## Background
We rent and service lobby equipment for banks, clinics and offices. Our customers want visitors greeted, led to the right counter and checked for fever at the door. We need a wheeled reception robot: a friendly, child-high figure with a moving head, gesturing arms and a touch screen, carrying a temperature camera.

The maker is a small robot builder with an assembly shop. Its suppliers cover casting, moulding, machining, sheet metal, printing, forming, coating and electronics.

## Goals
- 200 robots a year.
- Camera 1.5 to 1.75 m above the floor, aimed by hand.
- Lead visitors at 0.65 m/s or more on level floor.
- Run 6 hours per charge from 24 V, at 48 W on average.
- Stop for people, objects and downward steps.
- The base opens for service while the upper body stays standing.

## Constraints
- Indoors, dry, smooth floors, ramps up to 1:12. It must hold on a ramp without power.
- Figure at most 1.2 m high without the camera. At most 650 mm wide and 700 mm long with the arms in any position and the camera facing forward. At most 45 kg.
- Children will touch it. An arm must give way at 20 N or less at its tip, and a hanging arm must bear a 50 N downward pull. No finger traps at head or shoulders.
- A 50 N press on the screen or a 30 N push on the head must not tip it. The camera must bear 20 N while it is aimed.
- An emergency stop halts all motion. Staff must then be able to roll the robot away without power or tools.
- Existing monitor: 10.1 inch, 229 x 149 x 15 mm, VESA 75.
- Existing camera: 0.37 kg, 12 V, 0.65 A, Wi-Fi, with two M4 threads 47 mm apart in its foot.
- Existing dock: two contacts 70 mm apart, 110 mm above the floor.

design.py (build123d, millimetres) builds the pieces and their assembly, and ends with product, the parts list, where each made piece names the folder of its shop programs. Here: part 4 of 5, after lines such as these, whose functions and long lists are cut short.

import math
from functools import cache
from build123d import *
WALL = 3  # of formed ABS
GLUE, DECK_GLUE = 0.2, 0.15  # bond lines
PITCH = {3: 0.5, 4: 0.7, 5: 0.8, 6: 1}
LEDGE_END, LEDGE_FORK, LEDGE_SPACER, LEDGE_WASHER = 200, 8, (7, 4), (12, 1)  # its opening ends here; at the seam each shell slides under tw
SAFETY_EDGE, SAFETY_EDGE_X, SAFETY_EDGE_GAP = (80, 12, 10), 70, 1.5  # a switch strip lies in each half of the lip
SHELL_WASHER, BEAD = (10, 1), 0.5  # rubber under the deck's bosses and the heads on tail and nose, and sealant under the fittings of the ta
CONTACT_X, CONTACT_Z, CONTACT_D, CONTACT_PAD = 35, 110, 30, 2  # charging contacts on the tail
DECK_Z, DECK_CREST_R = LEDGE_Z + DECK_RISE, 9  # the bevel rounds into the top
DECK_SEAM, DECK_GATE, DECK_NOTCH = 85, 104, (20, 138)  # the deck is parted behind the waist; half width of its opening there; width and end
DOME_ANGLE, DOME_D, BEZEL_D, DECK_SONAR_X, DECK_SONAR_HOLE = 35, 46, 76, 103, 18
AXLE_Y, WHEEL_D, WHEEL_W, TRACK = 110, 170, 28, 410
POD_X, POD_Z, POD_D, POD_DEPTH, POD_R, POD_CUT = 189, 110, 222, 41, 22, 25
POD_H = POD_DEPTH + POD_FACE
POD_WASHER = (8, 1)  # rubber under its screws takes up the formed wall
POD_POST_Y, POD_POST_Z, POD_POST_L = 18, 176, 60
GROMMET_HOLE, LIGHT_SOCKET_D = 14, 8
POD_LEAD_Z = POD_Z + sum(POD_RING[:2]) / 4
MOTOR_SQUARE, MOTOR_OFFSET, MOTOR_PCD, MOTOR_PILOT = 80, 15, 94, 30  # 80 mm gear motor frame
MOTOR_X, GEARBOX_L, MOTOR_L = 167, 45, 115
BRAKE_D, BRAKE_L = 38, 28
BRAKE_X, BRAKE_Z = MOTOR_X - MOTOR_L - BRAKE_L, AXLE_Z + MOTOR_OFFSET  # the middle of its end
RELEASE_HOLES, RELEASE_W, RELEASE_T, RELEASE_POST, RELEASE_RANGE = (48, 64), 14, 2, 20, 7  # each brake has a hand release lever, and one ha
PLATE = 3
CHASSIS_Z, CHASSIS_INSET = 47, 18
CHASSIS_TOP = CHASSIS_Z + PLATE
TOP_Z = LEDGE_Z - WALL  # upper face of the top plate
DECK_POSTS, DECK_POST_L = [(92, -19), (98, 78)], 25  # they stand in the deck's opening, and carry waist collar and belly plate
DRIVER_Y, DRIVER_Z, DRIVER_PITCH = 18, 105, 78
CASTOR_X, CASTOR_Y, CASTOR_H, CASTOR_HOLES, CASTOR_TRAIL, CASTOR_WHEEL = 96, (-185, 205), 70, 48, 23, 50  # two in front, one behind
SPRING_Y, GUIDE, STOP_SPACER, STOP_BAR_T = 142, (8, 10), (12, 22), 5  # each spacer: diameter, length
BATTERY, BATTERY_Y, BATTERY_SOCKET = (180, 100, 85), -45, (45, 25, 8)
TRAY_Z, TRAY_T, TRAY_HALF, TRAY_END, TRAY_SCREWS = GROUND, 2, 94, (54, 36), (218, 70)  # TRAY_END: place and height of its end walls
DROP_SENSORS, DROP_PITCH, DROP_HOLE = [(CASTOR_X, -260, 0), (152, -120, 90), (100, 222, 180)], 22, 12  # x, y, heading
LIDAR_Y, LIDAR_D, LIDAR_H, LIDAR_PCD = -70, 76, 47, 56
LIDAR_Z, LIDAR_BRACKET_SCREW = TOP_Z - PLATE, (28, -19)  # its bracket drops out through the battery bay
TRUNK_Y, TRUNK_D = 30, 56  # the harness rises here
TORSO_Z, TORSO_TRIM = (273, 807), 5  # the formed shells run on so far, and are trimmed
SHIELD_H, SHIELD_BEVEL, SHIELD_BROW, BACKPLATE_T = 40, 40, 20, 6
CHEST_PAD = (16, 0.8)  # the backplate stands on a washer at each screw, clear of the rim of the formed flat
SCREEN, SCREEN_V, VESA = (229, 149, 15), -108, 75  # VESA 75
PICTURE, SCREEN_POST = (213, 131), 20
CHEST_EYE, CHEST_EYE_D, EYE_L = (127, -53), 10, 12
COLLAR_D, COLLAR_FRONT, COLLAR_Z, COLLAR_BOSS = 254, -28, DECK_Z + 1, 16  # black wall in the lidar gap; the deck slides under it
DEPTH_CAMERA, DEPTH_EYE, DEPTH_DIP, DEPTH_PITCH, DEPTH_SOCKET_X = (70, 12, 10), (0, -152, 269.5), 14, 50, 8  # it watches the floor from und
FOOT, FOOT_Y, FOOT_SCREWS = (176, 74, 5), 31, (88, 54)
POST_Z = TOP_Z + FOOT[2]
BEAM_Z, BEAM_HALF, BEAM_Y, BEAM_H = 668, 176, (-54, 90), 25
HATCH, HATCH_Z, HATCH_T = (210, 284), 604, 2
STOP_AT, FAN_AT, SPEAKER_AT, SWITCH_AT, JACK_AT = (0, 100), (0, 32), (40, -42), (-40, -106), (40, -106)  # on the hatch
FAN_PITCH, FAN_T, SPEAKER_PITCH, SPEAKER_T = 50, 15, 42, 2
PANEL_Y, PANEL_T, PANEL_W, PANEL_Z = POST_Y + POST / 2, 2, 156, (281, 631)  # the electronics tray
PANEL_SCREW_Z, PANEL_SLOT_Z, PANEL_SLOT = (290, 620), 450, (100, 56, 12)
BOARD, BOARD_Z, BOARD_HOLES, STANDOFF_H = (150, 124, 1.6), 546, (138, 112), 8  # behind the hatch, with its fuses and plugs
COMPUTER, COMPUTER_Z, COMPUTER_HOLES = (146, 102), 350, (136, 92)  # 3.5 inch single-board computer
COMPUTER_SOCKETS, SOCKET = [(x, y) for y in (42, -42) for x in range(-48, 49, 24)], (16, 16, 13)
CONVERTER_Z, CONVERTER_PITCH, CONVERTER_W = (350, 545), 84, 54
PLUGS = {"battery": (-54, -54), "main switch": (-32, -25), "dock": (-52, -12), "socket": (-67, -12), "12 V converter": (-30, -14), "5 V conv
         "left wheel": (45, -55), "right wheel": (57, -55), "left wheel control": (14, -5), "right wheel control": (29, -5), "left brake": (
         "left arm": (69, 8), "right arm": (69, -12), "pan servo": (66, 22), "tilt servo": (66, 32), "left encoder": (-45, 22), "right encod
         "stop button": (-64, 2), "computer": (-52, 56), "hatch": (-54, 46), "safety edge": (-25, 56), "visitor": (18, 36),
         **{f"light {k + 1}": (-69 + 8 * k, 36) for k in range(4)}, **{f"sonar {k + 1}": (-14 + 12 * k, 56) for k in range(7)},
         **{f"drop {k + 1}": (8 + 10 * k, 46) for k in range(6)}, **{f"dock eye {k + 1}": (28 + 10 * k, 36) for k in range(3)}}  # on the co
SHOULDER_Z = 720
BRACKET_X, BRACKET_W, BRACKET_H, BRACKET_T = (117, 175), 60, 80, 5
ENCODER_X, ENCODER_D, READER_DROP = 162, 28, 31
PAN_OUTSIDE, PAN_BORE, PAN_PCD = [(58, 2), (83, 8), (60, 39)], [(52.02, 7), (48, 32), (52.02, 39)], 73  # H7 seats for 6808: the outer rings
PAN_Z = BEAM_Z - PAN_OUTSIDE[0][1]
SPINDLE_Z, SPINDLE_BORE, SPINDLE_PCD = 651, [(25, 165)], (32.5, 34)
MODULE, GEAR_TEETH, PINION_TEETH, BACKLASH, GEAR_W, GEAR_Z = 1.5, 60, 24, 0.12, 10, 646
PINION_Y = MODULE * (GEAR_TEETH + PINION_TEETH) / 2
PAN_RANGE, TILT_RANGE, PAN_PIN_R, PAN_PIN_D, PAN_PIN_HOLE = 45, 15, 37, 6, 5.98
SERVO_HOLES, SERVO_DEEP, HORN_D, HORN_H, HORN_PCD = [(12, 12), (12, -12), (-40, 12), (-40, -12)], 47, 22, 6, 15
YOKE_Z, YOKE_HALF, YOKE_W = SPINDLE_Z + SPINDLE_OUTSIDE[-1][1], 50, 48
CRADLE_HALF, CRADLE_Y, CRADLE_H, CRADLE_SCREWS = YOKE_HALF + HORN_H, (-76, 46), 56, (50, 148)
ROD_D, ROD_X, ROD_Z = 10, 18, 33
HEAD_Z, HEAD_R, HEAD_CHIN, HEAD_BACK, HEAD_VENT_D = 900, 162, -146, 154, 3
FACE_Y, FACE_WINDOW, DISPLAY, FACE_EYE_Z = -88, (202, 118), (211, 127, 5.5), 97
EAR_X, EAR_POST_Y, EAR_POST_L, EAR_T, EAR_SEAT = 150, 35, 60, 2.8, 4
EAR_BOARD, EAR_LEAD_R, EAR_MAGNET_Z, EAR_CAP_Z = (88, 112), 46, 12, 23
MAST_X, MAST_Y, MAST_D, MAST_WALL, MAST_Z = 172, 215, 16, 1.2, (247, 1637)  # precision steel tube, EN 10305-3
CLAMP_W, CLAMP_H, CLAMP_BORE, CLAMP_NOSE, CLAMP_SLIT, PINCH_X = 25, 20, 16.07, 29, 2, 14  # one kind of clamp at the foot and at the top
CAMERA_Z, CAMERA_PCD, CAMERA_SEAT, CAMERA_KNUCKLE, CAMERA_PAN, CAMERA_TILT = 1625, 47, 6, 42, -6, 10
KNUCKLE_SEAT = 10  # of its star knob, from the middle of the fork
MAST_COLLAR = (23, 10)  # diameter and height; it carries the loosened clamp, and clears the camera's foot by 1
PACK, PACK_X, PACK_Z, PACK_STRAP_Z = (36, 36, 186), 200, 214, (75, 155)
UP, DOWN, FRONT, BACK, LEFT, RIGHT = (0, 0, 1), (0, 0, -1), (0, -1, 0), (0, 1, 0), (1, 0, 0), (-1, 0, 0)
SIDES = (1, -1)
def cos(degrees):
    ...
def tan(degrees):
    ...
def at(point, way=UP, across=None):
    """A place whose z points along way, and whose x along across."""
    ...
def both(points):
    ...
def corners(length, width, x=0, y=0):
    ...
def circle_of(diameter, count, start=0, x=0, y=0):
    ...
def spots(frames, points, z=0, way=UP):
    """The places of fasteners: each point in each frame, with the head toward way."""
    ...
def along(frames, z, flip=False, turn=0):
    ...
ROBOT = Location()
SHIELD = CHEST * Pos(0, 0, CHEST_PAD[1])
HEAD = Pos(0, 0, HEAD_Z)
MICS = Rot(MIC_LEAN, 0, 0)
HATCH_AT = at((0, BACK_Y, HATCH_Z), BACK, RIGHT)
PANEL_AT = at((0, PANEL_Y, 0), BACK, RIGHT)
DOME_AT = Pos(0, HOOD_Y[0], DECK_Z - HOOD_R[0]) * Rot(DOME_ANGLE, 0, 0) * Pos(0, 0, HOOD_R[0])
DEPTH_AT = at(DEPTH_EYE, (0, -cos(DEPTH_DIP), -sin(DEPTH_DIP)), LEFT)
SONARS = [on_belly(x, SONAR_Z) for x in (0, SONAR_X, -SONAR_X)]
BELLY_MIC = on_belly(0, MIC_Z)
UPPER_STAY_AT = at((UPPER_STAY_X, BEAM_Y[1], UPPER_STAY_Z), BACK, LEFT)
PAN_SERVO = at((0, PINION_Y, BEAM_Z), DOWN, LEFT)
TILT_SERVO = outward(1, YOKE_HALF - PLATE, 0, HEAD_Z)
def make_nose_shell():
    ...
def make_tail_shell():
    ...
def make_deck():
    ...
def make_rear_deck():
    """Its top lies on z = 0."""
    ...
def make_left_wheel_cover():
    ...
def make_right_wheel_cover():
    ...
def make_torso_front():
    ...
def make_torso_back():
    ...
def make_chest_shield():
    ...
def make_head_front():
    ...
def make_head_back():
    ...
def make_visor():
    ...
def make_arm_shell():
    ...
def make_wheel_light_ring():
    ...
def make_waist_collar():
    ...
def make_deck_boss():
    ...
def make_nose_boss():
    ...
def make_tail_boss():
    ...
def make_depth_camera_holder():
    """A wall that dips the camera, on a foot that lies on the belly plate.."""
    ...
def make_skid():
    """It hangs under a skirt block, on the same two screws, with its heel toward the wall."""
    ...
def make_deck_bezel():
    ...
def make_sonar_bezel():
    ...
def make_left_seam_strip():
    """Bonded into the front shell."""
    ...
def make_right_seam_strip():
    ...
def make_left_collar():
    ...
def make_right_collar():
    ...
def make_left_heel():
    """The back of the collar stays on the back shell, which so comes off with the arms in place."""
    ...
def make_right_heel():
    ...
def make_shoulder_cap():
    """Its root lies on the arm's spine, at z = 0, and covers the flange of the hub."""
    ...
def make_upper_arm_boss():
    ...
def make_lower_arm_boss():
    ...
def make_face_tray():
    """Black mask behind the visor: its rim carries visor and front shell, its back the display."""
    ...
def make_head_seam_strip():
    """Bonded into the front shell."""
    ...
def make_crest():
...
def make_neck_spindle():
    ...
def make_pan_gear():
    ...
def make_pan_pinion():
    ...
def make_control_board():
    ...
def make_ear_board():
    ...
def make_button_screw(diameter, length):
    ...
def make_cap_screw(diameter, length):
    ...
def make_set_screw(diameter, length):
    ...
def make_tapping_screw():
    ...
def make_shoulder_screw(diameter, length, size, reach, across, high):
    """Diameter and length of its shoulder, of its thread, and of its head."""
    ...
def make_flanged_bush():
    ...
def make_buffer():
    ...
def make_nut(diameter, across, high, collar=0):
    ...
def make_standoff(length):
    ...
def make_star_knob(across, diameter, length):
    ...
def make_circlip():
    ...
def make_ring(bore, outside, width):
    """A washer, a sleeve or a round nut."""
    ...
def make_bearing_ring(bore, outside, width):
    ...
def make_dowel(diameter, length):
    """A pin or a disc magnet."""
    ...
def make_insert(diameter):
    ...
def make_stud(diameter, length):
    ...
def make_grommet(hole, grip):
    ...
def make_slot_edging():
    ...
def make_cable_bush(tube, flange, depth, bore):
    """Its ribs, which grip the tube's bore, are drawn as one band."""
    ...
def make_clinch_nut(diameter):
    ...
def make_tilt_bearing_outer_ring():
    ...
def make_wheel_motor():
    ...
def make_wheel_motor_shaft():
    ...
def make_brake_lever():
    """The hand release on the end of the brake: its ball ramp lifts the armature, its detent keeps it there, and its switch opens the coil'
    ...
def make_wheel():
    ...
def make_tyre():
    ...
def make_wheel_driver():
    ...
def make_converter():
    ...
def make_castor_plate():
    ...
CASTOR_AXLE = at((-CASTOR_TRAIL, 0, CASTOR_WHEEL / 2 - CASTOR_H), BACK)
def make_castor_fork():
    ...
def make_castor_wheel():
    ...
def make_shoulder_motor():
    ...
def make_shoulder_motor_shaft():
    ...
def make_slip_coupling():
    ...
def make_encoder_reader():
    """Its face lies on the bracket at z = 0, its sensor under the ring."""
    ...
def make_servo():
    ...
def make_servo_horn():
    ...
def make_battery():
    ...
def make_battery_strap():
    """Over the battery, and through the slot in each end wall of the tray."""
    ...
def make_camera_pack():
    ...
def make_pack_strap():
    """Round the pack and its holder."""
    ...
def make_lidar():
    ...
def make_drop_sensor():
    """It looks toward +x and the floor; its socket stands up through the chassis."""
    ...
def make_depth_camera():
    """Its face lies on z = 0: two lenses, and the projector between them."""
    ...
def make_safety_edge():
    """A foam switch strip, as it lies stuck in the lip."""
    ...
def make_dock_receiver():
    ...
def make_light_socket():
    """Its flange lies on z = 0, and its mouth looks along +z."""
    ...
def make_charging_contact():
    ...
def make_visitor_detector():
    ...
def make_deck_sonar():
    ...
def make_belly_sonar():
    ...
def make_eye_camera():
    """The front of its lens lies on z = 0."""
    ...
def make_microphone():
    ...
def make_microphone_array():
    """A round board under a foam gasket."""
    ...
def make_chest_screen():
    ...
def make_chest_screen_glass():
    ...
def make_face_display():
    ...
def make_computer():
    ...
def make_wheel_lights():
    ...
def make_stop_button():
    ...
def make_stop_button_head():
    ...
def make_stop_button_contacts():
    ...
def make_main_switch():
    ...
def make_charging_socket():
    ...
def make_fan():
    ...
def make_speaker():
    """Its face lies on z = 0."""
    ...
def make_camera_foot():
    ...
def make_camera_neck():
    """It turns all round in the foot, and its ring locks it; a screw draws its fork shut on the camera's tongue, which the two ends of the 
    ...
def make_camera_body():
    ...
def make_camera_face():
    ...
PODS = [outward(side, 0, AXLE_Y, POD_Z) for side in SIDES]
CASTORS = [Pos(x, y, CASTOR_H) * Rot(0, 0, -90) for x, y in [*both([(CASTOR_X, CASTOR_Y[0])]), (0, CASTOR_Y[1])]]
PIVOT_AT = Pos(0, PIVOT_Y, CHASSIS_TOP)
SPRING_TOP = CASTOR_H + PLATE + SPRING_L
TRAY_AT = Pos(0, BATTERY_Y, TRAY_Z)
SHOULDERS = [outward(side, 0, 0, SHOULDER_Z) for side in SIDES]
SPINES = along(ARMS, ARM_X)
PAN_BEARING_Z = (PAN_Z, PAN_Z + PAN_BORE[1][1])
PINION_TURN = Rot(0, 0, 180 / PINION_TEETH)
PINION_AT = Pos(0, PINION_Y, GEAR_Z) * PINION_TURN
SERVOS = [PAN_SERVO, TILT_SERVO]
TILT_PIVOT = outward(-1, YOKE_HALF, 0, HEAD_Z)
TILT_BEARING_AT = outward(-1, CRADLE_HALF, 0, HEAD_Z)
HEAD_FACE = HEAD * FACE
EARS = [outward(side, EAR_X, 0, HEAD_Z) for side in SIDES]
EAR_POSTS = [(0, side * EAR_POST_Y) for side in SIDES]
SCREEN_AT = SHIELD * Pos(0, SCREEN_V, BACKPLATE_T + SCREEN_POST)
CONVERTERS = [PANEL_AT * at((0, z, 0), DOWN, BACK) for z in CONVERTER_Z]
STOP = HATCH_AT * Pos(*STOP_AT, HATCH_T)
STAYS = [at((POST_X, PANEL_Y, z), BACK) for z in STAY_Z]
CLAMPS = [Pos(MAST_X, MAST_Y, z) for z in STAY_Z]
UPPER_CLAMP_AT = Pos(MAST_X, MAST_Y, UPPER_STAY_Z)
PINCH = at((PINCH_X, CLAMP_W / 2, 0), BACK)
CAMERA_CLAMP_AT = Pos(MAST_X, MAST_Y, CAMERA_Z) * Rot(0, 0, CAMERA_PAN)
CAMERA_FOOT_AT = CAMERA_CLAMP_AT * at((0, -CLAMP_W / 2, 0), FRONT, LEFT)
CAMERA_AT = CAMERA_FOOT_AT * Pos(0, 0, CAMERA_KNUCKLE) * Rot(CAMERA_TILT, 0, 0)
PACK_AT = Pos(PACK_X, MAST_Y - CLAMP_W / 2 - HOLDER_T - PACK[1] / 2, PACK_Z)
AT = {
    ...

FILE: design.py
    "Arm shell screw": [spine * place for spine in SPINES for place in ARM_SCREWS],

    "Servo": SERVOS,
    "Servo horn": [PAN_SERVO * PINION_TURN.inverse(), TILT_SERVO],
    "Servo screw": spots(SERVOS, SERVO_HOLES, PLATE),
    "Pan housing screw": spots([ROBOT], PAN_HOLES, PAN_Z + PAN_OUTSIDE[1][1]),
    "Pan housing nut": spots([ROBOT], PAN_HOLES, BEAM_Z - PLATE, DOWN),
    "Pan bearing outer ring": [Pos(0, 0, z) for z in PAN_BEARING_Z],
    "Pan bearing inner ring": [Pos(0, 0, z) for z in PAN_BEARING_Z],
    "Pan gear screw": spots([ROBOT], circle_of(SPINDLE_PCD[0], 4, 45), GEAR_Z, DOWN),
    "Pinion screw": spots([PINION_AT], circle_of(HORN_PCD, 4, 45), 0, DOWN),
    "Yoke screw": spots([ROBOT], circle_of(SPINDLE_PCD[1], 4, 45), YOKE_Z + PLATE),
    "Cradle screw": spots([TILT_SERVO], circle_of(HORN_PCD, 4, 45), HORN_H + PLATE),
    "Head rod": spots([HEAD_FACE], both([(ROD_X, ROD_Z)]), WALL - HEAD_BACK),
    "Head rod screw": spots([HEAD_FACE], both([(ROD_X, ROD_Z)]), -CRADLE_Y[0]),
    "Head back screw": spots([HEAD_FACE], both([(ROD_X, ROD_Z)]), -HEAD_BACK, DOWN),
    "Face tray screw": spots([HEAD_FACE], corners(*CRADLE_SCREWS), -CRADLE_Y[0] - PLATE, DOWN),
    "Face tray insert": spots([HEAD_FACE], corners(*CRADLE_SCREWS), -CRADLE_Y[0], DOWN),
    "Ear standoff": spots(EARS, EAR_POSTS, CRADLE_HALF - EAR_X),
    "Ear nut": spots(EARS, EAR_POSTS, CRADLE_HALF - PLATE - EAR_X, DOWN),
    "Ear base": EARS,
    "Ear screw": spots(EARS, EAR_POSTS, CRADLE_HALF + EAR_POST_L + EAR_SEAT - EAR_X),
    "Ear board": along(EARS, EAR_T),
    "Ear socket": spots(EARS, [(-EAR_LEAD_R, 0)], GLUE, DOWN),
    "Ear ring": along(EARS, EAR_T),
    "Ear base magnet": along(EARS, EAR_MAGNET_Z - 3),
    "Ear cap magnet": along(EARS, EAR_MAGNET_Z),
    "Ear cap": EARS,

    "Stay": STAYS,
    "Upper stay": [UPPER_STAY_AT],
    "Stay nut": along([UPPER_STAY_AT], -PLATE, flip=True),
    "Stay stud": along([*STAYS, UPPER_STAY_AT], 15),
    "Mast clamp": CLAMPS,
    "Mast clamp screw": along(STAYS, STAY[1] + CLAMP_W) + along([UPPER_STAY_AT], UPPER_STAY[1] + CLAMP_W),
    "Pinch washer": [clamp * PINCH for clamp in (CLAMPS[0], UPPER_CLAMP_AT, CAMERA_CLAMP_AT)],
    "Pinch screw": [clamp * PINCH * Pos(0, 0, 1.6) for clamp in (CLAMPS[0], UPPER_CLAMP_AT)],
    "Star knob": [CLAMPS[1] * PINCH, CAMERA_CLAMP_AT * PINCH * Pos(0, 0, 1.6)],
    "Knuckle knob": [CAMERA_FOOT_AT * at((KNUCKLE_SEAT, 0, CAMERA_KNUCKLE), LEFT)],
    "Camera screw": spots([CAMERA_FOOT_AT], CAMERA_HOLES, (CLAMP_SLIT - CLAMP_W) / 2, DOWN),
    "Mast bush": [at((MAST_X, MAST_Y, z), end) for z, end in zip(MAST_Z, (DOWN, UP))],
    "Pack strap": [PACK_AT * Pos(0, 0, z) for z in PACK_STRAP_Z],
    "Pack holder screw": [PACK_AT * screw for screw in PACK_HOLDER_SCREWS],
}


# ---------------------------------------------------------------- words for the product


def copies(*names, side=0):
    """The copies of these pieces; with a side, only the first (1) or the second (-1) half of each."""
    found = []
    for name in names:
        every = [f"{name}-{k + 1}" for k in range(len(AT.get(name, [ROBOT])))]
        half = (len(every) + 1) // 2
        found += every[:half] if side > 0 else every[-half:] if side < 0 else every
    return found


def place_of(copy):
    name, number = copy.rsplit("-", 1)
    return AT[name][int(number) - 1]


def point(frame, x=0, y=0, z=0):
    return [round(v, 3) for v in (frame * Pos(x, y, z)).position]


def way(frame, x=0, y=0, z=1):
    return [round(v, 5) for v in (frame * Pos(x, y, z)).position - frame.position]


def put(what, direction, travel):
    return {"put": what if isinstance(what, list) else [what], "from": list(direction), "travel": travel}


def led(what, *moves):
    """A step whose way, from the place outward, takes several moves."""
    return {"put": what, "path": [list(move) for move in moves]}


def fit(*names, side=0, travel=30):
    """Steps that bring copies in along their own z axes; a negative travel brings them from below their places."""
    steps = {}
    for copy in copies(*names, side=side):
        steps.setdefault(tuple(way(place_of(copy), z=math.copysign(1, travel))), []).append(copy)
    return [put(these, direction, abs(travel)) for direction, these in steps.items()]


def group(name, first, *steps):
    return {"group": name, "steps": [{"put": first if isinstance(first, list) else [first]}, *steps]}


def joined(how, name, *carriers):
    """Each copy of one piece, with the copy that carries it."""
    these, those = copies(name), copies(*carriers)
    return [[copy, those[k * len(those) // len(these)], how] for k, copy in enumerate(these)]


def made(material, finish, *names):
    return {name: {"folder": name.lower().replace(" ", "_"), "material": material, "finish": finish} for name in names}


def standard(size, *names):
    return {name: {"bought": size} for name in names}


def bought(name, material, finish, grams, *threads, **words):
    return {"bought": name, "material": material, "finish": finish, "grams": grams, **({"threads": list(threads)} if threads else {}), **words}


def thread(diameter, start, end, x=0, y=0, male=False, pitch=None):
    return {"male": male, "d": diameter, "pitch": pitch or PITCH[diameter], "from": [x, y, start], "to": [x, y, end]}


def taps(diameter, points, start, end):
    return [thread(diameter, start, end, round(x, 3), round(y, 3)) for x, y in points]


def standoff(length, grams):
    return bought(f"steel spacer M4 x {length}, male-female, hexagon 7", "zinc steel", "zinc steel", grams, thread(4, -1.05, -8, male=True), thread(4, length, length - 8))


def hinge(name, on, frame, axis=UP, **words):
    return {"name": name, "type": "hinge", "on": on, "moves": name, "at": point(frame), "axis": way(frame, *axis), **words}


SIDE_FRAME_NUTS = ("Side frame nut", "Top plate nut", "Ledge nut", "Wheel driver nut", "Wheel cover nut")


def wheel_drive(side, name):
    inward = (-side, 0, 0)
    return [group(f"{name} drive", f"{name.capitalize()} side frame-1", *fit(*SIDE_FRAME_NUTS, side=side), put(copies("Wheel motor", "Wheel motor shaft", "Brake lever", side=side), inward, 45), *fit("Wheel motor screw", side=side),
                  *fit("Wheel driver", "Grommet", side=side), *fit("Wheel driver screw", side=side)),
            put(f"@{name} drive", UP, 30)]


def of_castor(number, *names):
    """The copies of these pieces that belong to the left (0), right (1) or rear (2) castor."""
    return [copy for every in map(copies, names) for k, copy in enumerate(every) if k * len(CASTORS) // len(every) == number]


def castor(number):
    return [put(of_castor(number, "Castor plate", "Castor fork", "Castor wheel"), DOWN, 80), put(of_castor(number, "Castor screw"), DOWN, 80)]


def castor_joints(number, name, on):
    return [hinge(f"{name} swivel", on, CASTORS[number]), hinge(f"{name} castor", f"{name} swivel", CASTORS[number] * CASTOR_AXLE)]


def wheel(side, name):
    return [*fit("Wheel hub", side=side, travel=40), *fit("Hub washer", side=side), *fit("Hub screw", side=side), put(copies("Wheel", "Tyre", side=side), (side, 0, 0), 40),
            *fit("Wheel screw", side=side)]


def wheel_cover(side, name):
    return [*fit("Wheel cover standoff", side=side, travel=70),
            group(f"{name} wheel cover", f"{name.capitalize()} wheel cover-1", *fit("Wheel light socket", "Wheel lights", side=side), *fit("Wheel light ring", side=side)),
            put(f"@{name} wheel cover", (side, 0, 0), 60), *fit("Wheel cover washer", side=side), *fit("Wheel cover screw", side=side)]


WHEEL_COVERS = ("Left wheel cover", "Right wheel cover")
BOSSES = ("Deck boss", "Nose boss", "Tail boss")


def under_deck(end, *names):
    """The copies of these pieces under the front (end -1) or the rear (1) half of the deck."""
    return [copy for copy in copies(*names) if end * (place_of(copy).position.Y - DECK_SEAM) > 0]


def deck_bosses(end):
    return [put(copy, way(place_of(copy), z=-1), 25) for copy in under_deck(end, *BOSSES, "Boss pad")]


def post(side, name):
    return [group(f"{name} post", copies("Post", side=side), *fit("Post sleeve", side=side))]


def shoulder(side, name):
    out, inward = (side, 0, 0), (-side, 0, 0)
    inside, outside = zip(copies("Shoulder bearing outer ring", side=side), copies("Shoulder bearing inner ring", side=side))
    return [group(f"{name} shoulder motor", copies("Motor angle", side=side), put(copies("Shoulder motor", "Shoulder motor shaft", side=side), inward, 25),
                  *fit("Shoulder motor screw", "Slip coupling", side=side)),
            group(f"{name} shaft", copies("Shoulder shaft", side=side), put(list(outside), inward, 75)),
            group(f"{name} shoulder", copies("Shoulder housing", side=side), put(f"@{name} shaft", out, 80), put(list(inside), inward, 45),
                  *fit("Circlip", side=side, travel=-40), *fit("Encoder ring", side=side, travel=-35),
                  put(copies("Bearing angle", side=side), inward, 50), *fit("Shoulder housing screw", side=side, travel=45),
                  *fit("Encoder reader", side=side, travel=-40), *fit("Encoder reader screw", side=side),
                  put(f"@{name} shoulder motor", inward, 40), *fit("Coupling screw", side=side, travel=50)),
            put(f"@{name} shoulder", UP, 70)]


def arm(side, name):
    out = (side, 0, 0)
    return [put(f"{name.capitalize()} collar-1", out, 80), *fit("Collar screw", side=side, travel=50),
            group(f"{name} arm shell", copies("Arm shell", side=side), *fit("Upper arm boss", "Lower arm boss", side=side, travel=-30)),
            group(f"{name} arm", copies("Arm spine", side=side), *fit("Arm hub", side=side, travel=-30), *fit("Arm hub screw", side=side),
                  put(f"@{name} arm shell", out, 40), *fit("Arm shell screw", side=side), *fit("Shoulder cap", side=side, travel=-30)),
            put(f"@{name} arm", out, 40), *fit("Arm set screw", side=side, travel=50)]


def ear(side, name):
    return [group(f"{name} ear", copies("Ear base", side=side), *fit("Ear base magnet", "Ear socket", side=side), *fit("Ear board", side=side), *fit("Ear ring", side=side)),
            put(f"@{name} ear", (side, 0, 0), 50), *fit("Ear screw", side=side, travel=60),
            group(f"{name} ear cap", copies("Ear cap", side=side), *fit("Ear cap magnet", side=side, travel=-20)), put(f"@{name} ear cap", (side, 0, 0), 20)]


def each_side(steps):
    return [*steps(1, "left"), *steps(-1, "right")]


# ---------------------------------------------------------------- the harness

BEND = 3.6  # radius of a bend, in diameters
BOARD_TOP = STANDOFF_H + BOARD[2]
LOOP_Z = 436  # the hatch's leads hang so low


def laid(diameter, body, corners_):
    """Points and headings along a line of corners, each of which is rounded."""
    points = [Vector(*corner) for corner in corners_]
    ways = [(b - a).normalized() for a, b in zip(points, points[1:])]
    stations = [(points[0], ways[0])]
    for corner, before, after in zip(points[1:], ways, ways[1:]):
        half = before.get_angle(after) / 2
        if half > 1:
            radius = BEND * diameter
            reach, rise = radius * tan(half), radius / cos(half) - radius
            stations += [(corner - before * reach, before), (corner + (after - before).normalized() * rise, (before + after).normalized()), (corner + after * reach, after)]
    return [[body, [round(v, 2) for v in place], [round(v, 4) for v in heading]] for place, heading in [*stations, (points[-1], ways[-1])]]


def cable(diameter, *corners_, onward=()):
    """It starts on the frame; onward gives its corners on further bodies, and between two bodies it hangs free."""
    runs = [("frame", corners_), *dict(onward).items()]
    return {"d": diameter, "finish": "black rubber", "through": [station for body, run in runs for station in laid(diameter, body, run)]}


def leaving(frame, start, end, x=0, y=0):
    return [point(frame, x, y, start), point(frame, x, y, end)]


def plug(name, stand, shift=0):
    """Out of a plug of the control board, to so far over it."""
    x, y = PLUGS[name]
    return leaving(PANEL_AT, BOARD_TOP, BOARD_TOP + stand, x + shift, BOARD_Z + y)


def socket(number, stand, shift=0):
    x, y = COMPUTER_SOCKETS[number]
    return leaving(PANEL_AT, BOARD_TOP + SOCKET[2], BOARD_TOP + SOCKET[2] + stand, x + shift, COMPUTER_Z + y)


def down_trunk(start, x, y):
    """On from a plug, through the waist and the top plate, in the lane (x, y) of the trunk hole."""
    last = start[-1]
    over_board = [(last[0], last[1], PANEL_Z[0] + 14)] if last[2] > COMPUTER_Z else []
    return [*start, *over_board, (x, TRUNK_Y + y, POST_Z + 14), (x, TRUNK_Y + y, TOP_Z - 30)]


def through_tray(start, x, z, y):
    """On from a plug, through the slot of the electronics tray, as far as y."""
    return [*start, (x, start[-1][1], PANEL_SLOT_Z + z), (x, y, PANEL_SLOT_Z + z)]


def past_handle(x):
    """From the trunk to the tail, in a lane beside the release handle and over its standoffs."""
    return [(x, 75, 180), (x, 165, 180)]


def up_neck(diameter, start, x, y, *in_head, on_yoke=()):
    """On through the spindle, in the lane (x, y) of its bore, and in a free bow to the head."""
    neck = [(x, y, YOKE_Z - 10), *(on_yoke or [(x, y, YOKE_Z + 8)])]
    return cable(diameter, *start, (x, y, GEAR_Z - 50), (x, y, GEAR_Z - 10), onward={"head pan": neck, "head tilt": in_head})


def converter(number, x, up):
    """Out of the upper (up 1) or lower (-1) side of the 5 V (number 0) or 12 V (1) converter."""
    return x, PANEL_Y - 12, CONVERTER_Z[number] + up * CONVERTER_W / 2


def to_hatch(start, end):
    """On from a plug in a hanging loop, so that the hatch can be held aside while its plugs are pulled."""
    return [*start, (*start[-1][:2], LOOP_Z), (*end[0][:2], LOOP_Z), *end]


def wheel_cables(side, name):
    driver, lane, motor_z = MOTOR_X - 23, -11 + 3 * side, BRAKE_Z
    motor = [(side * 70, y, motor_z) for y in (AXLE_Y - MOTOR_SQUARE / 2 + 2, DRIVER_Y + 22)]
    brake = [(side * (BRAKE_X + BRAKE_L / 2), AXLE_Y, z) for z in (140, motor_z + BRAKE_D / 2)]
    light = [(side * x, AXLE_Y, POD_LEAD_Z) for x in (90, POD_X + POD_H)]  # by the socket and its tails to the ring
    return [cable(7, *motor, (side * driver, DRIVER_Y + 22, motor_z)),
            cable(5, *down_trunk(plug(f"{name} wheel", 44), lane, 17), *[(side * x, DRIVER_Y + 8, DRIVER_Z + 18) for x in (70, driver)]),
            cable(4, *down_trunk(plug(f"{name} wheel control", 40), lane + 2, 11), *[(side * x, DRIVER_Y - 8, DRIVER_Z + 18) for x in (80, driver)]),
            cable(3, *down_trunk(plug(f"{name} brake", 34 + 2 * side), -18 + 2 * side, 8), *brake),
            cable(3, *down_trunk(plug("light 3" if side > 0 else "light 4", 32), 4 + side * 2, 8), *light)]


def shoulder_cables(side, name):
    motor_x, reader_x, reader_z = side * (BRACKET_X[0] - 16.5), side * (BRACKET_X[1] - BRACKET_T - 5), SHOULDER_Z - READER_DROP + 4
    power, angle = plug(f"{name} arm", 31 + 3 * side), plug(f"{name} encoder", 30 + 2 * side)
    return [cable(4, *power, (side * 30, power[-1][1], PANEL_SLOT_Z + 5), (motor_x, 60, PANEL_SLOT_Z), (motor_x, 0, PANEL_SLOT_Z + 60), (motor_x, 0, SHOULDER_Z - 100)),
            cable(3, *angle, (*angle[-1][:2], PANEL_SLOT_Z - 10), (side * 140, 56, PANEL_SLOT_Z), (side * 140, 56, reader_z), (reader_x, 35, reader_z), (reader_x, 10, reader_z))]


def base_cables():
    """Side by side through the waist, each from its own plug to its sensor."""
    def from_tail(place, depth):
        end, turn = leaving(place, -depth, -depth - 20)
        return [end, turn, *past_handle(end[0] / 2 or -8)[::-1]]

    def from_chassis(x, y):
        return [(x, y, CHASSIS_TOP + PLATE), (x, y, 90), *(past_handle(x * 0.4)[::-1] if y > AXLE_Y else [(x * 0.3, y * 0.6, 160)])]

    first, second = AT["Safety edge"]
    length, thickness, height = SAFETY_EDGE

    def from_edge(strip, end):
        return [point(strip, x, end * (length / 2 - 6), z) for x, z in ((0, 0), (10, 0), (2 * thickness, 2 * height), (4 * thickness, 4 * height))]

    leads = {f"drop {k}": from_chassis(x, y) for k, (x, y) in enumerate(both([sensor[:2] for sensor in DROP_SENSORS]), 1)}
    leads |= {f"dock eye {k}": from_tail(place, 14) for k, place in enumerate(AT["Dock receiver"], 1)}
    leads |= {f"sonar {k}": from_tail(place, 18) for k, place in enumerate(AT["Tail sonar"], 6)}
    leads |= {name: leaving(DOME_AT, start, -45, x) for name, x, start in (("sonar 4", DECK_SONAR_X, -18), ("visitor", 0, -14), ("sonar 5", -DECK_SONAR_X, -18))}
    leads["safety edge"] = [*from_edge(first, -1), (100, -140, 140)]
    link = cable(2.5, *from_edge(first, 1), *from_edge(second, -1)[::-1])
    return [link, *(cable(2.5, *down_trunk(plug(name, 28 + 3 * (k % 4)), -6 - 3 * (k % 5), -4 * (k // 5)), *end[::-1]) for k, (name, end) in enumerate(leads.items()))]


def ear_cable(side):
    """Round the back of the yoke, then in a bow to the ear's socket."""
    lane, ear = (1 + side * 2, 8), [(side * x, 0, HEAD_Z - EAR_LEAD_R) for x in (EAR_X - 14, EAR_X - 3)]
    round_yoke = [(*lane, YOKE_Z + 26), *[(side * x, y, YOKE_Z + 28) for x, y in ((30, 36), (64, 36), (64, 0))]]
    return up_neck(2.5, through_tray(plug("light 1" if side > 0 else "light 2", 28), 40 + side * 1.5, -20, 4), *lane, *ear, on_yoke=round_yoke)


def harness():
    lidar = [[(x, TRUNK_Y + y, 135), (x, LIDAR_Y, 135), (x, LIDAR_Y, LIDAR_Z)] for x, y in ((2.5, 20), (-2.5, -18))]  # long enough to be plugged in under the battery bay
    battery_x, battery_y = BATTERY_SOCKET[0], BATTERY_Y + BATTERY_SOCKET[1]
    battery = [(90, 10, 175), (100, -110, 170), (battery_x, -90, 175), (battery_x, battery_y, 175), (battery_x, battery_y, TRAY_Z + TRAY_T + BATTERY[2] + BATTERY_SOCKET[2])]  # likewise
    screen = [leaving(SHIELD, -45, BACKPLATE_T + SCREEN_POST, x, SCREEN_V - SCREEN[1] / 2 + 5) for x in (5, -5)]
    display = [[(x, y, HEAD_Z + z) for y, z in ((0, 0), (0, 26), (-40, 26), (-40, -14), (FACE_Y + DISPLAY[2], -14))] for x in (-9, -4)]  # a loop over the tilt axis
    pack_lead, foot_lead = [point(PACK_AT, PACK[0] / 2 + out, 6, 55) for out in (0, 40)], point(CAMERA_FOOT_AT, 0, 29)
    return [
        # supply and stop circuit
        cable(7, *down_trunk(plug("battery", 48), 14, 12)[:-1], (14, TRUNK_Y + 12, 175), *battery),
        *(cable(2.5, *to_hatch(plug("main switch", 28, side * 4), leaving(HATCH_AT, -36, -23, SWITCH_AT[0] + side * 1.5, SWITCH_AT[1] + side * 3.5))) for side in SIDES),
        cable(5, *to_hatch(plug("stop button", 36), [(8, 102, HATCH_Z + STOP_AT[1] - 10)])),
        cable(4, *to_hatch(plug("socket", 42), leaving(HATCH_AT, -37, -11, *JACK_AT))),
        *(cable(2.5, *down_trunk(plug("dock", 38, side * 4), 21, 2 - side * 1.5), *past_handle(side * 16), *leaving(contact, -26, -12)) for side, contact in zip(SIDES, AT["Charging contact"])),
        cable(5, *through_tray(plug("5 V converter", 30), 5, -20, PANEL_Y - 12), converter(0, 5, 1)),
        cable(5, *through_tray(plug("12 V converter", 34), 15, -8, PANEL_Y - 12), converter(1, 15, -1)),
        cable(4, *through_tray(socket(9, 18), -36, 2, PANEL_Y - 12), (-28, PANEL_Y - 12, PANEL_SLOT_Z + 35), converter(1, -28, -1)),
        cable(4, converter(1, -5, 1), (-5, PANEL_Y - 12, CONVERTER_Z[1] + 50), *screen[1]),
        cable(3, converter(0, -2.5, -1), (-2.5, PANEL_Y - 12, TORSO_Z[0] + 20), (-2.5, TRUNK_Y - 18, TORSO_Z[0] - 20), *lidar[1]),
        # base and arms
        *each_side(wheel_cables), *base_cables(), *each_side(shoulder_cables),
        cable(4, *down_trunk(socket(7, 30), 2.5, 20), *lidar[0]),
        # torso
        cable(4, *plug("computer", 30), *socket(6, 17)[::-1]),
        *(cable(3, *through_tray(plug(f"sonar {k + 1}", 28), -4 * k - 2, -22, -60), *leaving(sonar, -45, -11.6)) for k, sonar in enumerate(SONARS)),
        cable(2, *through_tray(socket(8, 10), -18, 12, -60), *leaving(BELLY_MIC, -30, -5)),
        cable(3, *through_tray(socket(5, 28), 32, 4, -40), *[point(DEPTH_AT, DEPTH_SOCKET_X, DEPTH_CAMERA[1] / 2 + up, -DEPTH_CAMERA[2] / 2) for up in (35, 0)]),
        cable(5, *through_tray(socket(0, 22), 40, 14, -20), *screen[0]),
        cable(3, *through_tray(socket(4, 14), -42, 14, -10), *leaving(SHIELD, -40, 15, 6, BACKPLATE_LEAD[1] - 8), point(SHIELD, 70, -175, 15),
              *leaving(SHIELD, 15, SHIELD_H + 0.5 - EYE_L - 1.6, *CHEST_EYE)),
        *(cable(2.5, *to_hatch(plug("hatch", 28, 5 * k - 5), leaving(speaker, SPEAKER_T + 46, SPEAKER_T + 32))) for k, speaker in enumerate(AT["Speaker"])),
        cable(2.5, *to_hatch(plug("hatch", 28, 5), leaving(HATCH_AT, -42, -FAN_T, FAN_AT[0] - 27, FAN_AT[1] - 17))),
        # neck and head
        cable(4, *plug("pan servo", 45), (-35, 100, HEAD_Z - 205), (-35, PINION_Y + 17, HEAD_Z - 205)),
        cable(4, *through_tray(plug("tilt servo", 38), -40, -12, 0), (7, 0, GEAR_Z - 50), (7, 0, GEAR_Z - 10), onward={"head pan": [(7, 0, YOKE_Z), (7, 0, HEAD_Z - 45)]}),
        up_neck(5, through_tray(socket(2, 22), -5, 10, -5), -6, -5, *display[0]),
        up_neck(3, [converter(0, -12, 1), (-12, PANEL_Y - 12, PANEL_SLOT_Z - 45), (-2, -9, PANEL_SLOT_Z + 10)], -2, -9, *display[1]),
        up_neck(3, through_tray(socket(3, 14), -26, 18, 2), -8, 1, (-30, -2, HEAD_Z), (-30, -2, HEAD_Z + 60), *leaving(HEAD_FACE, 50, -FACE_Y - 1.6, 0, FACE_EYE_Z)),
        up_neck(3, through_tray(socket(1, 14), 26, 18, 8), -6, 6, (-30, 2, HEAD_Z), (-30, 2, HEAD_Z + 70), *leaving(HEAD * MICS, 120, HEAD_R - WALL - 6)),
        *(ear_cable(side) for side in SIDES),
        # the temperature camera: from its pack, up the inside of the mast
        cable(3, *pack_lead, (pack_lead[1][0] - 10, MAST_Y, MAST_Z[0] - 20), (MAST_X, MAST_Y, MAST_Z[0] - 20), (MAST_X, MAST_Y, MAST_Z[1] - 20),
              onward={"camera pan": [(MAST_X, MAST_Y, MAST_Z[1]), (MAST_X, MAST_Y, foot_lead[2]), foot_lead]}),
    ]


if __name__ == "__main__":
    assembly = Compound(children=[
        Pos(0, 0, CHASSIS_Z) * make_chassis(),  # Chassis-1
        ROBOT * make_left_side_frame(),  # Left side frame-1
        ROBOT * make_right_side_frame(),  # Right side frame-1
        *[place * make_button_screw(5, 10) for place in AT["Side frame screw"]],  # Side frame screw
        *[place * make_clinch_nut(5) for place in AT["Side frame nut"]],  # Side frame nut
        *[place * make_wheel_motor() for place in AT["Wheel motor"]],  # Wheel motor
        *[place * make_wheel_motor_shaft() for place in AT["Wheel motor shaft"]],  # Wheel motor shaft
        *[place * make_button_screw(5, 12) for place in AT["Wheel motor screw"]],  # Wheel motor screw
        *[place * make_brake_lever() for place in AT["Brake lever"]],  # Brake lever
        at((-PLATE / 2, 0, 0), LEFT, BACK) * make_release_handle(),  # Release handle-1
        *[place * make_standoff(RELEASE_POST) for place in AT["Release standoff"]],  # Release standoff
        *[place * make_nut(4, 7, RELEASE_POST) for place in AT["Release sleeve"]],  # Release sleeve
        *[place * make_button_screw(4, 8) for place in AT["Release screw"]],  # Release screw
        *[place * make_wheel_driver() for place in AT["Wheel driver"]],  # Wheel driver
        *[place * make_button_screw(4, 8) for place in AT["Wheel driver screw"]],  # Wheel driver screw
        *[place * make_clinch_nut(4) for place in AT["Wheel driver nut"]],  # Wheel driver nut
        *[place * make_grommet(GROMMET_HOLE, PLATE) for place in AT["Grommet"]],  # Grommet
        *[place * make_wheel_hub() for place in AT["Wheel hub"]],  # Wheel hub
        *[place * make_ring(5.3, 25, 1.5) for place in AT["Hub washer"]],  # Hub washer
        *[place * make_button_screw(5, 12) for place in AT["Hub screw"]],  # Hub screw
        *[place * make_wheel() for place in AT["Wheel"]],  # Wheel
        *[place * make_tyre() for place in AT["Tyre"]],  # Tyre
        *[place * make_button_screw(5, 12) for place in AT["Wheel screw"]],  # Wheel screw
        *[place * make_standoff(POD_POST_L) for place in AT["Wheel cover standoff"]],  # Wheel cover standoff
        *[place * make_clinch_nut(4) for place in AT["Wheel cover nut"]],  # Wheel cover nut
        PODS[0] * Pos(0, 0, POD_X) * make_left_wheel_cover(),  # Left wheel cover-1
        PODS[1] * Pos(0, 0, POD_X) * make_right_wheel_cover(),  # Right wheel cover-1
        *[place * make_ring(4, *POD_WASHER) for place in AT["Wheel cover washer"]],  # Wheel cover washer
        *[place * make_button_screw(4, 10) for place in AT["Wheel cover screw"]],  # Wheel cover screw
        *[place * make_wheel_lights() for place in AT["Wheel lights"]],  # Wheel lights
        *[place * make_wheel_light_ring() for place in AT["Wheel light ring"]],  # Wheel light ring
        *[place * make_light_socket() for place in AT["Wheel light socket"]],  # Wheel light socket
        Pos(0, CASTOR_Y[0], CASTOR_H) * make_castor_bridge(),  # Castor bridge-1
        *[place * make_button_screw(5, 12) for place in AT["Bridge screw"]],  # Bridge screw
        *[place * make_clinch_nut(5) for place in AT["Bridge nut"]],  # Bridge nut
        Pos(0, CASTOR_Y[1], CASTOR_H) * make_castor_arm(),  # Castor arm-1

        *[place * make_castor_plate() for place in AT["Castor plate"]],  # Castor plate
        *[place * make_castor_fork() for place in AT["Castor fork"]],  # Castor fork
        *[place * make_castor_wheel() for place in AT["Castor wheel"]],  # Castor wheel
        *[place * make_button_screw(6, 10) for place in AT["Castor screw"]],  # Castor screw
        *[place * make_clinch_nut(6) for place in AT["Castor nut"]],  # Castor nut
        PIVOT_AT * make_pivot_block(),  # Pivot block-1
        *[place * make_cap_screw(5, 30) for place in AT["Pivot block screw"]],  # Pivot block screw
        *[place * make_flanged_bush() for place in AT["Castor arm bush"]],  # Castor arm bush
        *[place * make_shoulder_screw(6, 5, 5, 9.5, 10, 4.5) for place in AT["Castor arm pivot"]],  # Castor arm pivot
        Pos(0, SPRING_Y, CHASSIS_TOP) * Rot(0, 0, 90) * make_castor_block(),  # Castor block-1
        *[place * make_ring(5.3, *GUIDE) for place in AT["Spring guide"]],  # Spring guide
        *[place * make_ring(5.3, *STOP_SPACER) for place in AT["Stop spacer"]],  # Stop spacer
        *[place * make_castor_spring() for place in AT["Castor spring"]],  # Castor spring
        Pos(0, SPRING_Y, SPRING_TOP) * make_stop_bar(),  # Stop bar-1
        *[place * make_cap_screw(5, 70) for place in AT["Spring screw"]],  # Spring screw
        *[place * make_nut(5, 8, 4.7, 1.5) for place in AT["Block nut"]],  # Block nut
        TRAY_AT * make_battery_tray(),  # Battery tray-1
        TRAY_AT * Pos(0, 0, TRAY_T) * make_battery(),  # Battery-1
        TRAY_AT * make_battery_strap(),  # Battery strap-1
        *[place * make_button_screw(5, 8) for place in AT["Battery tray screw"]],  # Battery tray screw
        *[place * make_clinch_nut(5) for place in AT["Battery tray nut"]],  # Battery tray nut
        *[place * make_drop_sensor() for place in AT["Drop sensor"]],  # Drop sensor
        *[place * make_button_screw(3, 6) for place in AT["Drop sensor screw"]],  # Drop sensor screw
        *[place * make_skirt_block() for place in AT["Skirt block"]],  # Skirt block
        *[place * make_button_screw(4, 16) for place in AT["Skirt block screw"]],  # Skirt block screw
        *[place * make_skid() for place in AT["Skid"]],  # Skid
        *[place * make_button_screw(4, 20) for place in AT["Skid screw"]],  # Skid screw
        Pos(0, 0, TOP_Z - PLATE) * make_top_plate(),  # Top plate-1
        *[place * make_button_screw(5, 10) for place in AT["Top plate screw"]],  # Top plate screw
        *[place * make_clinch_nut(5) for place in AT["Top plate nut"]],  # Top plate nut
        *[place * make_clinch_nut(6) for place in AT["Foot nut"]],  # Foot nut
        Pos(0, 0, LIDAR_Z - PLATE) * make_lidar_bracket(),  # Lidar bracket-1
        *[place * make_button_screw(4, 10) for place in AT["Lidar bracket screw"]],  # Lidar bracket screw
        *[place * make_clinch_nut(4) for place in AT["Lidar bracket nut"]],  # Lidar bracket nut
        Pos(0, LIDAR_Y, LIDAR_Z) * make_lidar(),  # Lidar-1
        *[place * make_button_screw(3, 8) for place in AT["Lidar screw"]],  # Lidar screw
        ROBOT * make_nose_shell(),  # Nose shell-1
        ROBOT * make_tail_shell(),  # Tail shell-1
        *[place * make_button_screw(4, 16) for place in AT["Ledge screw"]],  # Ledge screw
        *[place * make_ring(4.3, *LEDGE_WASHER) for place in AT["Ledge washer"]],  # Ledge washer
        *[place * make_ring(4.3, *LEDGE_SPACER) for place in AT["Ledge spacer"]],  # Ledge spacer
        *[place * make_clinch_nut(4) for place in AT["Ledge nut"]],  # Ledge nut
        *[place * make_button_screw(4, 12) for place in AT["Skirt screw"]],  # Skirt screw
        *[place * make_ring(4, *SHELL_WASHER) for place in AT["Skirt washer"]],  # Skirt washer
        *[place * make_safety_edge() for place in AT["Safety edge"]],  # Safety edge
        *[place * make_buffer() for place in AT["Bumper buffer"]],  # Bumper buffer
        *[place * make_button_screw(4, 8) for place in AT["Bumper screw"]],  # Bumper screw
        *[place * make_ring(4, *SHELL_WASHER) for place in AT["Bumper washer"]],  # Bumper washer
        *[place * make_dock_receiver() for place in AT["Dock receiver"]],  # Dock receiver
        *[place * make_deck_sonar() for place in AT["Tail sonar"]],  # Tail sonar
        *[place * make_ring(4, 16, CONTACT_PAD) for place in AT["Contact pad"]],  # Contact pad
        *[place * make_charging_contact() for place in AT["Charging contact"]],  # Charging contact
        *[place * make_nut(4, 7, 3.2) for place in AT["Contact nut"]],  # Contact nut
        *[place * make_standoff(DECK_POST_L) for place in AT["Deck standoff"]],  # Deck standoff
        *[place * make_clinch_nut(4) for place in AT["Deck nut"]],  # Deck nut
        ROBOT * make_deck(),  # Deck-1
        Pos(0, 0, DECK_Z) * make_rear_deck(),  # Rear deck-1
        *[place * make_deck_boss() for place in AT["Deck boss"]],  # Deck boss
        *[place * make_nose_boss() for place in AT["Nose boss"]],  # Nose boss
        *[place * make_tail_boss() for place in AT["Tail boss"]],  # Tail boss
        *[place * make_ring(4, *SHELL_WASHER) for place in AT["Boss pad"]],  # Boss pad
        *[place * make_tapping_screw() for place in AT["Boss screw"]],  # Boss screw
        DOME_AT * make_deck_bezel(),  # Deck bezel-1
        DOME_AT * make_visitor_detector(),  # Visitor detector-1
        *[place * make_deck_sonar() for place in AT["Deck sonar"]],  # Deck sonar
        Pos(0, 0, COLLAR_Z) * make_waist_collar(),  # Waist collar-1
        Pos(0, 0, TORSO_Z[0]) * make_belly_plate(),  # Belly plate-1
        *[place * make_ring(4.3, 9, 0.8) for place in AT["Deck washer"]],  # Deck washer
        *[place * make_cap_screw(4, 40) for place in AT["Deck screw"]],  # Deck screw
        ROBOT * make_depth_camera_holder(),  # Depth camera holder-1
        DEPTH_AT * make_depth_camera(),  # Depth camera-1
        *[place * make_button_screw(3, 8) for place in AT["Depth camera screw"]],  # Depth camera screw
        *[place * make_button_screw(3, 12) for place in AT["Holder screw"]],  # Holder screw
        *[place * make_nut(3, 5.5, 2.4, 1.6) for place in AT["Holder nut"]],  # Holder nut

        Pos(0, 0, TOP_Z) * make_foot_plate(),  # Foot plate-1
        *[place * make_post() for place in AT["Post"]],  # Post
        *[place * make_post_sleeve() for place in AT["Post sleeve"]],  # Post sleeve
        Pos(0, 0, BEAM_Z) * make_shoulder_beam(),  # Shoulder beam-1
        ROBOT * make_left_rib(),  # Left rib-1
        ROBOT * make_right_rib(),  # Right rib-1
        *[place * make_cap_screw(6, 14) for place in AT["Foot screw"]],  # Foot screw
        Pos(0, TRUNK_Y, POST_Z) * make_grommet(TRUNK_D, PLATE + FOOT[2]),  # Trunk grommet-1
        PANEL_AT * make_electronics_tray(),  # Electronics tray-1
        PANEL_AT * Pos(0, PANEL_SLOT_Z) * make_slot_edging(),  # Slot edging-1
        *[place * make_button_screw(6, 10) for place in AT["Electronics tray screw"]],  # Electronics tray screw
        *[place * make_ring(3, 4.2, STANDOFF_H) for place in AT["Board standoff"]],  # Board standoff
        PANEL_AT * Pos(0, BOARD_Z, STANDOFF_H) * make_control_board(),  # Control board-1
        PANEL_AT * Pos(0, COMPUTER_Z, STANDOFF_H) * make_computer(),  # Computer-1
        *[place * make_button_screw(3, 6) for place in AT["Board screw"]],  # Board screw
        CONVERTERS[0] * make_converter(),  # Five volt converter-1
        CONVERTERS[1] * make_converter(),  # Twelve volt converter-1
        *[place * make_button_screw(3, 6) for place in AT["Converter screw"]],  # Converter screw
        *[place * make_clinch_nut(3) for place in AT["Converter nut"]],  # Converter nut
        ROBOT * make_torso_front(),  # Torso front-1
        ROBOT * make_left_seam_strip(),  # Left seam strip-1
        ROBOT * make_right_seam_strip(),  # Right seam strip-1
        *[place * make_insert(3) for place in AT["Seam insert"]],  # Seam insert
        ROBOT * make_sonar_bezel(),  # Sonar bezel-1
        *[place * make_belly_sonar() for place in AT["Belly sonar"]],  # Belly sonar
        BELLY_MIC * make_microphone(),  # Microphone-1
        SHIELD * make_backplate(),  # Backplate-1
        SHIELD * make_chest_shield(),  # Chest shield-1
        SCREEN_AT * make_chest_screen(),  # Chest screen-1
        SCREEN_AT * make_chest_screen_glass(),  # Chest screen glass-1
        *[place * make_standoff(SCREEN_POST) for place in AT["Screen standoff"]],  # Screen standoff
        *[place * make_button_screw(4, 12) for place in AT["Screen screw"]],  # Screen screw
        SHIELD * Pos(*CHEST_EYE, SHIELD_H + 0.5) * make_eye_camera(),  # Chest camera-1
        *[place * make_insert(4) for place in AT["Chest insert"]],  # Chest insert
        *[place * make_ring(4.3, *CHEST_PAD) for place in AT["Chest washer"]],  # Chest washer
        *[place * make_button_screw(4, 10) for place in AT["Chest screw"]],  # Chest screw
        ROBOT * make_torso_back(),  # Torso back-1
        SHOULDERS[0] * make_left_heel(),  # Left heel-1
        SHOULDERS[1] * make_right_heel(),  # Right heel-1
        *[place * make_button_screw(4, 8) for place in AT["Back screw"]],  # Back screw
        *[place * make_button_screw(3, 8) for place in AT["Seam screw"]],  # Seam screw
        *[place * make_clinch_nut(4) for place in AT["Rib nut"]],  # Rib nut
        HATCH_AT * make_hatch(),  # Hatch-1
        *[place * make_button_screw(4, 10) for place in AT["Hatch screw"]],  # Hatch screw
        STOP * make_stop_button(),  # Stop button-1
        STOP * make_stop_button_head(),  # Stop button head-1
        STOP * Pos(0, 0, -HATCH_T - 6) * make_ring(22, 29, 6),  # Stop button nut-1
        STOP * make_stop_button_contacts(),  # Stop button contacts-1
        HATCH_AT * Pos(*SWITCH_AT, HATCH_T) * make_main_switch(),  # Main switch-1
        HATCH_AT * Pos(*JACK_AT, HATCH_T) * make_charging_socket(),  # Charging socket-1
        HATCH_AT * at(JACK_AT, DOWN) * make_nut(8, 10, 2),  # Socket nut-1
        HATCH_AT * at(FAN_AT, DOWN) * make_fan(),  # Fan-1
        *[place * make_button_screw(4, 25) for place in AT["Fan screw"]],  # Fan screw
        *[place * make_nut(4, 7, 3.2, 1.8) for place in AT["Fan nut"]],  # Fan nut
        *[place * make_speaker() for place in AT["Speaker"]],  # Speaker
        *[place * make_button_screw(3, 10) for place in AT["Speaker screw"]],  # Speaker screw
        *[place * make_nut(3, 5.5, 2.4, 1.6) for place in AT["Speaker nut"]],  # Speaker nut

        *[place * make_motor_angle() for place in AT["Motor angle"]],  # Motor angle
        *[place * make_bearing_angle() for place in AT["Bearing angle"]],  # Bearing angle
        *[place * make_button_screw(5, 14) for place in AT["Motor angle screw"]],  # Motor angle screw
        *[place * make_button_screw(5, 12) for place in AT["Bearing angle screw"]],  # Bearing angle screw
        *[place * make_clinch_nut(5) for place in AT["Angle nut"]],  # Angle nut
        *[place * make_shoulder_motor() for place in AT["Shoulder motor"]],  # Shoulder motor
        *[place * make_shoulder_motor_shaft() for place in AT["Shoulder motor shaft"]],  # Shoulder motor shaft
        *[place * make_button_screw(4, 8) for place in AT["Shoulder motor screw"]],  # Shoulder motor screw
        *[place * make_slip_coupling() for place in AT["Slip coupling"]],  # Slip coupling
        *[place * make_set_screw(4, 6) for place in AT["Coupling screw"]],  # Coupling screw
        *[place * make_ring(15.05, ENCODER_D, 6) for place in AT["Encoder ring"]],  # Encoder ring
        *[place * make_encoder_reader() for place in AT["Encoder reader"]],  # Encoder reader
        *[place * make_button_screw(3, 10) for place in AT["Encoder reader screw"]],  # Encoder reader screw
        *[place * make_shoulder_housing() for place in AT["Shoulder housing"]],  # Shoulder housing
        *[place * make_cap_screw(4, 8) for place in AT["Shoulder housing screw"]],  # Shoulder housing screw
        *[place * make_bearing_ring(18.4, 24, 5) for place in AT["Shoulder bearing outer ring"]],  # Shoulder bearing outer ring
        *[place * make_bearing_ring(15, 17.9, 5) for place in AT["Shoulder bearing inner ring"]],  # Shoulder bearing inner ring
        *[place * make_shoulder_shaft() for place in AT["Shoulder shaft"]],  # Shoulder shaft
        *[place * make_circlip() for place in AT["Circlip"]],  # Circlip
        SHOULDERS[0] * make_left_collar(),  # Left collar-1
        SHOULDERS[1] * make_right_collar(),  # Right collar-1
        *[place * make_cap_screw(3, 40) for place in AT["Collar screw"]],  # Collar screw
        *[place * make_arm_hub() for place in AT["Arm hub"]],  # Arm hub
        *[place * make_set_screw(5, 8) for place in AT["Arm set screw"]],  # Arm set screw
        *[place * make_button_screw(4, 6) for place in AT["Arm hub screw"]],  # Arm hub screw
        *[place * make_arm_spine() for place in AT["Arm spine"]],  # Arm spine
        *[place * make_arm_shell() for place in AT["Arm shell"]],  # Arm shell
        *[place * make_shoulder_cap() for place in AT["Shoulder cap"]],  # Shoulder cap
        *[place * make_upper_arm_boss() for place in AT["Upper arm boss"]],  # Upper arm boss
        *[place * make_lower_arm_boss() for place in AT["Lower arm boss"]],  # Lower arm boss
        *[place * make_tapping_screw() for place in AT["Arm shell screw"]],  # Arm shell screw

        *[place * make_servo() for place in AT["Servo"]],  # Servo
        *[place * make_servo_horn() for place in AT["Servo horn"]],  # Servo horn
        *[place * make_button_screw(3, 8) for place in AT["Servo screw"]],  # Servo screw
        Pos(0, 0, PAN_Z) * make_pan_housing(),  # Pan housing-1
        *[place * make_button_screw(4, 12) for place in AT["Pan housing screw"]],  # Pan housing screw
        *[place * make_clinch_nut(4) for place in AT["Pan housing nut"]],  # Pan housing nut
        *[place * make_bearing_ring(44.6, 52, 7) for place in AT["Pan bearing outer ring"]],  # Pan bearing outer ring
        *[place * make_bearing_ring(40, 44.2, 7) for place in AT["Pan bearing inner ring"]],  # Pan bearing inner ring
        Pos(0, 0, SPINDLE_Z) * make_neck_spindle(),  # Neck spindle-1
        Pos(0, 0, GEAR_Z) * make_pan_gear(),  # Pan gear-1
        Pos(PAN_PIN_R, 0, BEAM_Z - 20.5) * make_dowel(PAN_PIN_D, 20),  # Pan stop pin-1
        *[place * make_cap_screw(3, 12) for place in AT["Pan gear screw"]],  # Pan gear screw
        PINION_AT * make_pan_pinion(),  # Pan pinion-1
        *[place * make_cap_screw(3, 20) for place in AT["Pinion screw"]],  # Pinion screw
        Pos(0, 0, YOKE_Z) * make_neck_yoke(),  # Neck yoke-1
        Pos(0, 0, YOKE_Z + PLATE) * make_cable_bush(SPINDLE_BORE[0][0], 26.2, 12, 22),  # Neck bush-1
        *[place * make_button_screw(4, 12) for place in AT["Yoke screw"]],  # Yoke screw
        HEAD * make_head_cradle(),  # Head cradle-1
        *[place * make_button_screw(3, 8) for place in AT["Cradle screw"]],  # Cradle screw
        TILT_BEARING_AT * make_tilt_bearing_outer_ring(),  # Tilt bearing outer ring-1
        TILT_BEARING_AT * Pos(0, 0, -4) * make_bearing_ring(8, 10.4, 5),  # Tilt bearing inner ring-1
        TILT_PIVOT * make_ring(8.1, 10, 2),  # Inner tilt spacer-1
        TILT_PIVOT * Pos(0, 0, 7) * make_ring(8.1, 10, 3),  # Outer tilt spacer-1
        TILT_PIVOT * make_shoulder_screw(8, 10, 6, 11, 13, 5.5),  # Tilt pivot-1
        TILT_PIVOT * at((0, 0, -PLATE), DOWN) * make_nut(6, 10, 5.2, 1.8),  # Tilt pivot nut-1
        *[place * make_head_rod() for place in AT["Head rod"]],  # Head rod
        *[place * make_button_screw(4, 12) for place in AT["Head rod screw"]],  # Head rod screw
        HEAD_FACE * make_face_tray(),  # Face tray-1
        *[place * make_insert(3) for place in AT["Face tray insert"]],  # Face tray insert
        *[place * make_button_screw(3, 8) for place in AT["Face tray screw"]],  # Face tray screw
        HEAD_FACE * Pos(0, 0, -FACE_Y) * make_face_display(),  # Face display-1
        HEAD_FACE * Pos(0, FACE_EYE_Z, EYE_L - FACE_Y) * make_eye_camera(),  # Face camera-1
        HEAD_FACE * make_visor(),  # Visor-1
        HEAD_FACE * make_head_front(),  # Head front-1
        HEAD_FACE * make_head_seam_strip(),  # Head seam strip-1
        HEAD * MICS * make_microphone_array(),  # Microphone array-1
        HEAD_FACE * make_head_back(),  # Head back-1
        *[place * make_button_screw(4, 12) for place in AT["Head back screw"]],  # Head back screw
        HEAD * make_crest(),  # Crest-1
        HEAD * make_rear_crest(),  # Rear crest-1
        *[place * make_standoff(EAR_POST_L) for place in AT["Ear standoff"]],  # Ear standoff
        *[place * make_clinch_nut(4) for place in AT["Ear nut"]],  # Ear nut
        *[place * make_ear_base() for place in AT["Ear base"]],  # Ear base
        *[place * make_cap_screw(4, 10) for place in AT["Ear screw"]],  # Ear screw
        *[place * make_ear_board() for place in AT["Ear board"]],  # Ear board
        *[place * make_light_socket() for place in AT["Ear socket"]],  # Ear socket
        *[place * make_ear_ring() for place in AT["Ear ring"]],  # Ear ring
        *[place * make_dowel(6, 3) for place in AT["Ear base magnet"]],  # Ear base magnet
        *[place * make_dowel(6, 3) for place in AT["Ear cap magnet"]],  # Ear cap magnet
        *[place * make_ear_cap() for place in AT["Ear cap"]],  # Ear cap

        *[place * make_stay() for place in AT["Stay"]],  # Stay
        *[place * make_upper_stay() for place in AT["Upper stay"]],  # Upper stay
        *[place * make_clinch_nut(6) for place in AT["Stay nut"]],  # Stay nut
        *[place * make_stud(6, 30) for place in AT["Stay stud"]],  # Stay stud
        *[place * make_mast_clamp() for place in AT["Mast clamp"]],  # Mast clamp
        UPPER_CLAMP_AT * make_upper_clamp(),  # Upper clamp-1
        *[place * make_cap_screw(6, 40) for place in AT["Mast clamp screw"]],  # Mast clamp screw
        Pos(MAST_X, MAST_Y, MAST_Z[0]) * make_mast(),  # Mast-1
        Pos(MAST_X, MAST_Y, CAMERA_Z - CLAMP_H / 2 - MAST_COLLAR[1]) * make_mast_collar(),  # Mast collar-1
        *[place * make_cable_bush(MAST_D - 2 * MAST_WALL, MAST_D, 6, 7) for place in AT["Mast bush"]],  # Mast bush
        *[place * make_ring(6.4, 12, 1.6) for place in AT["Pinch washer"]],  # Pinch washer
        *[place * make_cap_screw(6, 25) for place in AT["Pinch screw"]],  # Pinch screw
        *[place * make_star_knob(32, 6, 25) for place in AT["Star knob"]],  # Star knob
        CAMERA_CLAMP_AT * make_camera_clamp(),  # Camera clamp-1
        *[place * make_cap_screw(4, 20) for place in AT["Camera screw"]],  # Camera screw
        CAMERA_FOOT_AT * make_camera_foot(),  # Camera foot-1
        CAMERA_FOOT_AT * make_camera_neck(),  # Camera neck-1
        *[place * make_star_knob(25, 5, 20) for place in AT["Knuckle knob"]],  # Knuckle knob
        CAMERA_AT * make_camera_body(),  # Camera body-1
        CAMERA_AT * make_camera_face(),  # Camera face-1
        PACK_AT * make_pack_holder(),  # Pack holder-1
        *[place * make_button_screw(4, 12) for place in AT["Pack holder screw"]],  # Pack holder screw
        PACK_AT * make_camera_pack(),  # Camera pack-1
        *[place * make_pack_strap() for place in AT["Pack strap"]],  # Pack strap
    ])

    WHITE, GOLD, BLACK, BLUE = "#f2f2ef plastic", "#c8a96e paint", "black plastic", "#46aaff plastic"
    WHEEL_MOTOR = "brushless gear motor 24 V 60 W with Hall sensors and a power-off brake 0.3 N m 6 W with a latching hand release and its switch, 36:1, 83 rpm, 5.8 N m, 16 N m at most, frame 80, keyed shaft 15, 450 N radial at 25"
    DRIVE_WHEEL = "drive wheel 170 x 28, rubber on aluminium, bore 28, 4 holes on 42"
    CASTOR = "swivel castor, top plate 60 x 60, 50 x 20 rubber, 40 kg"
    SONAR = "sealed ultrasonic sensor for an 18 mm hole, with a socket, 5 V 15 mA"
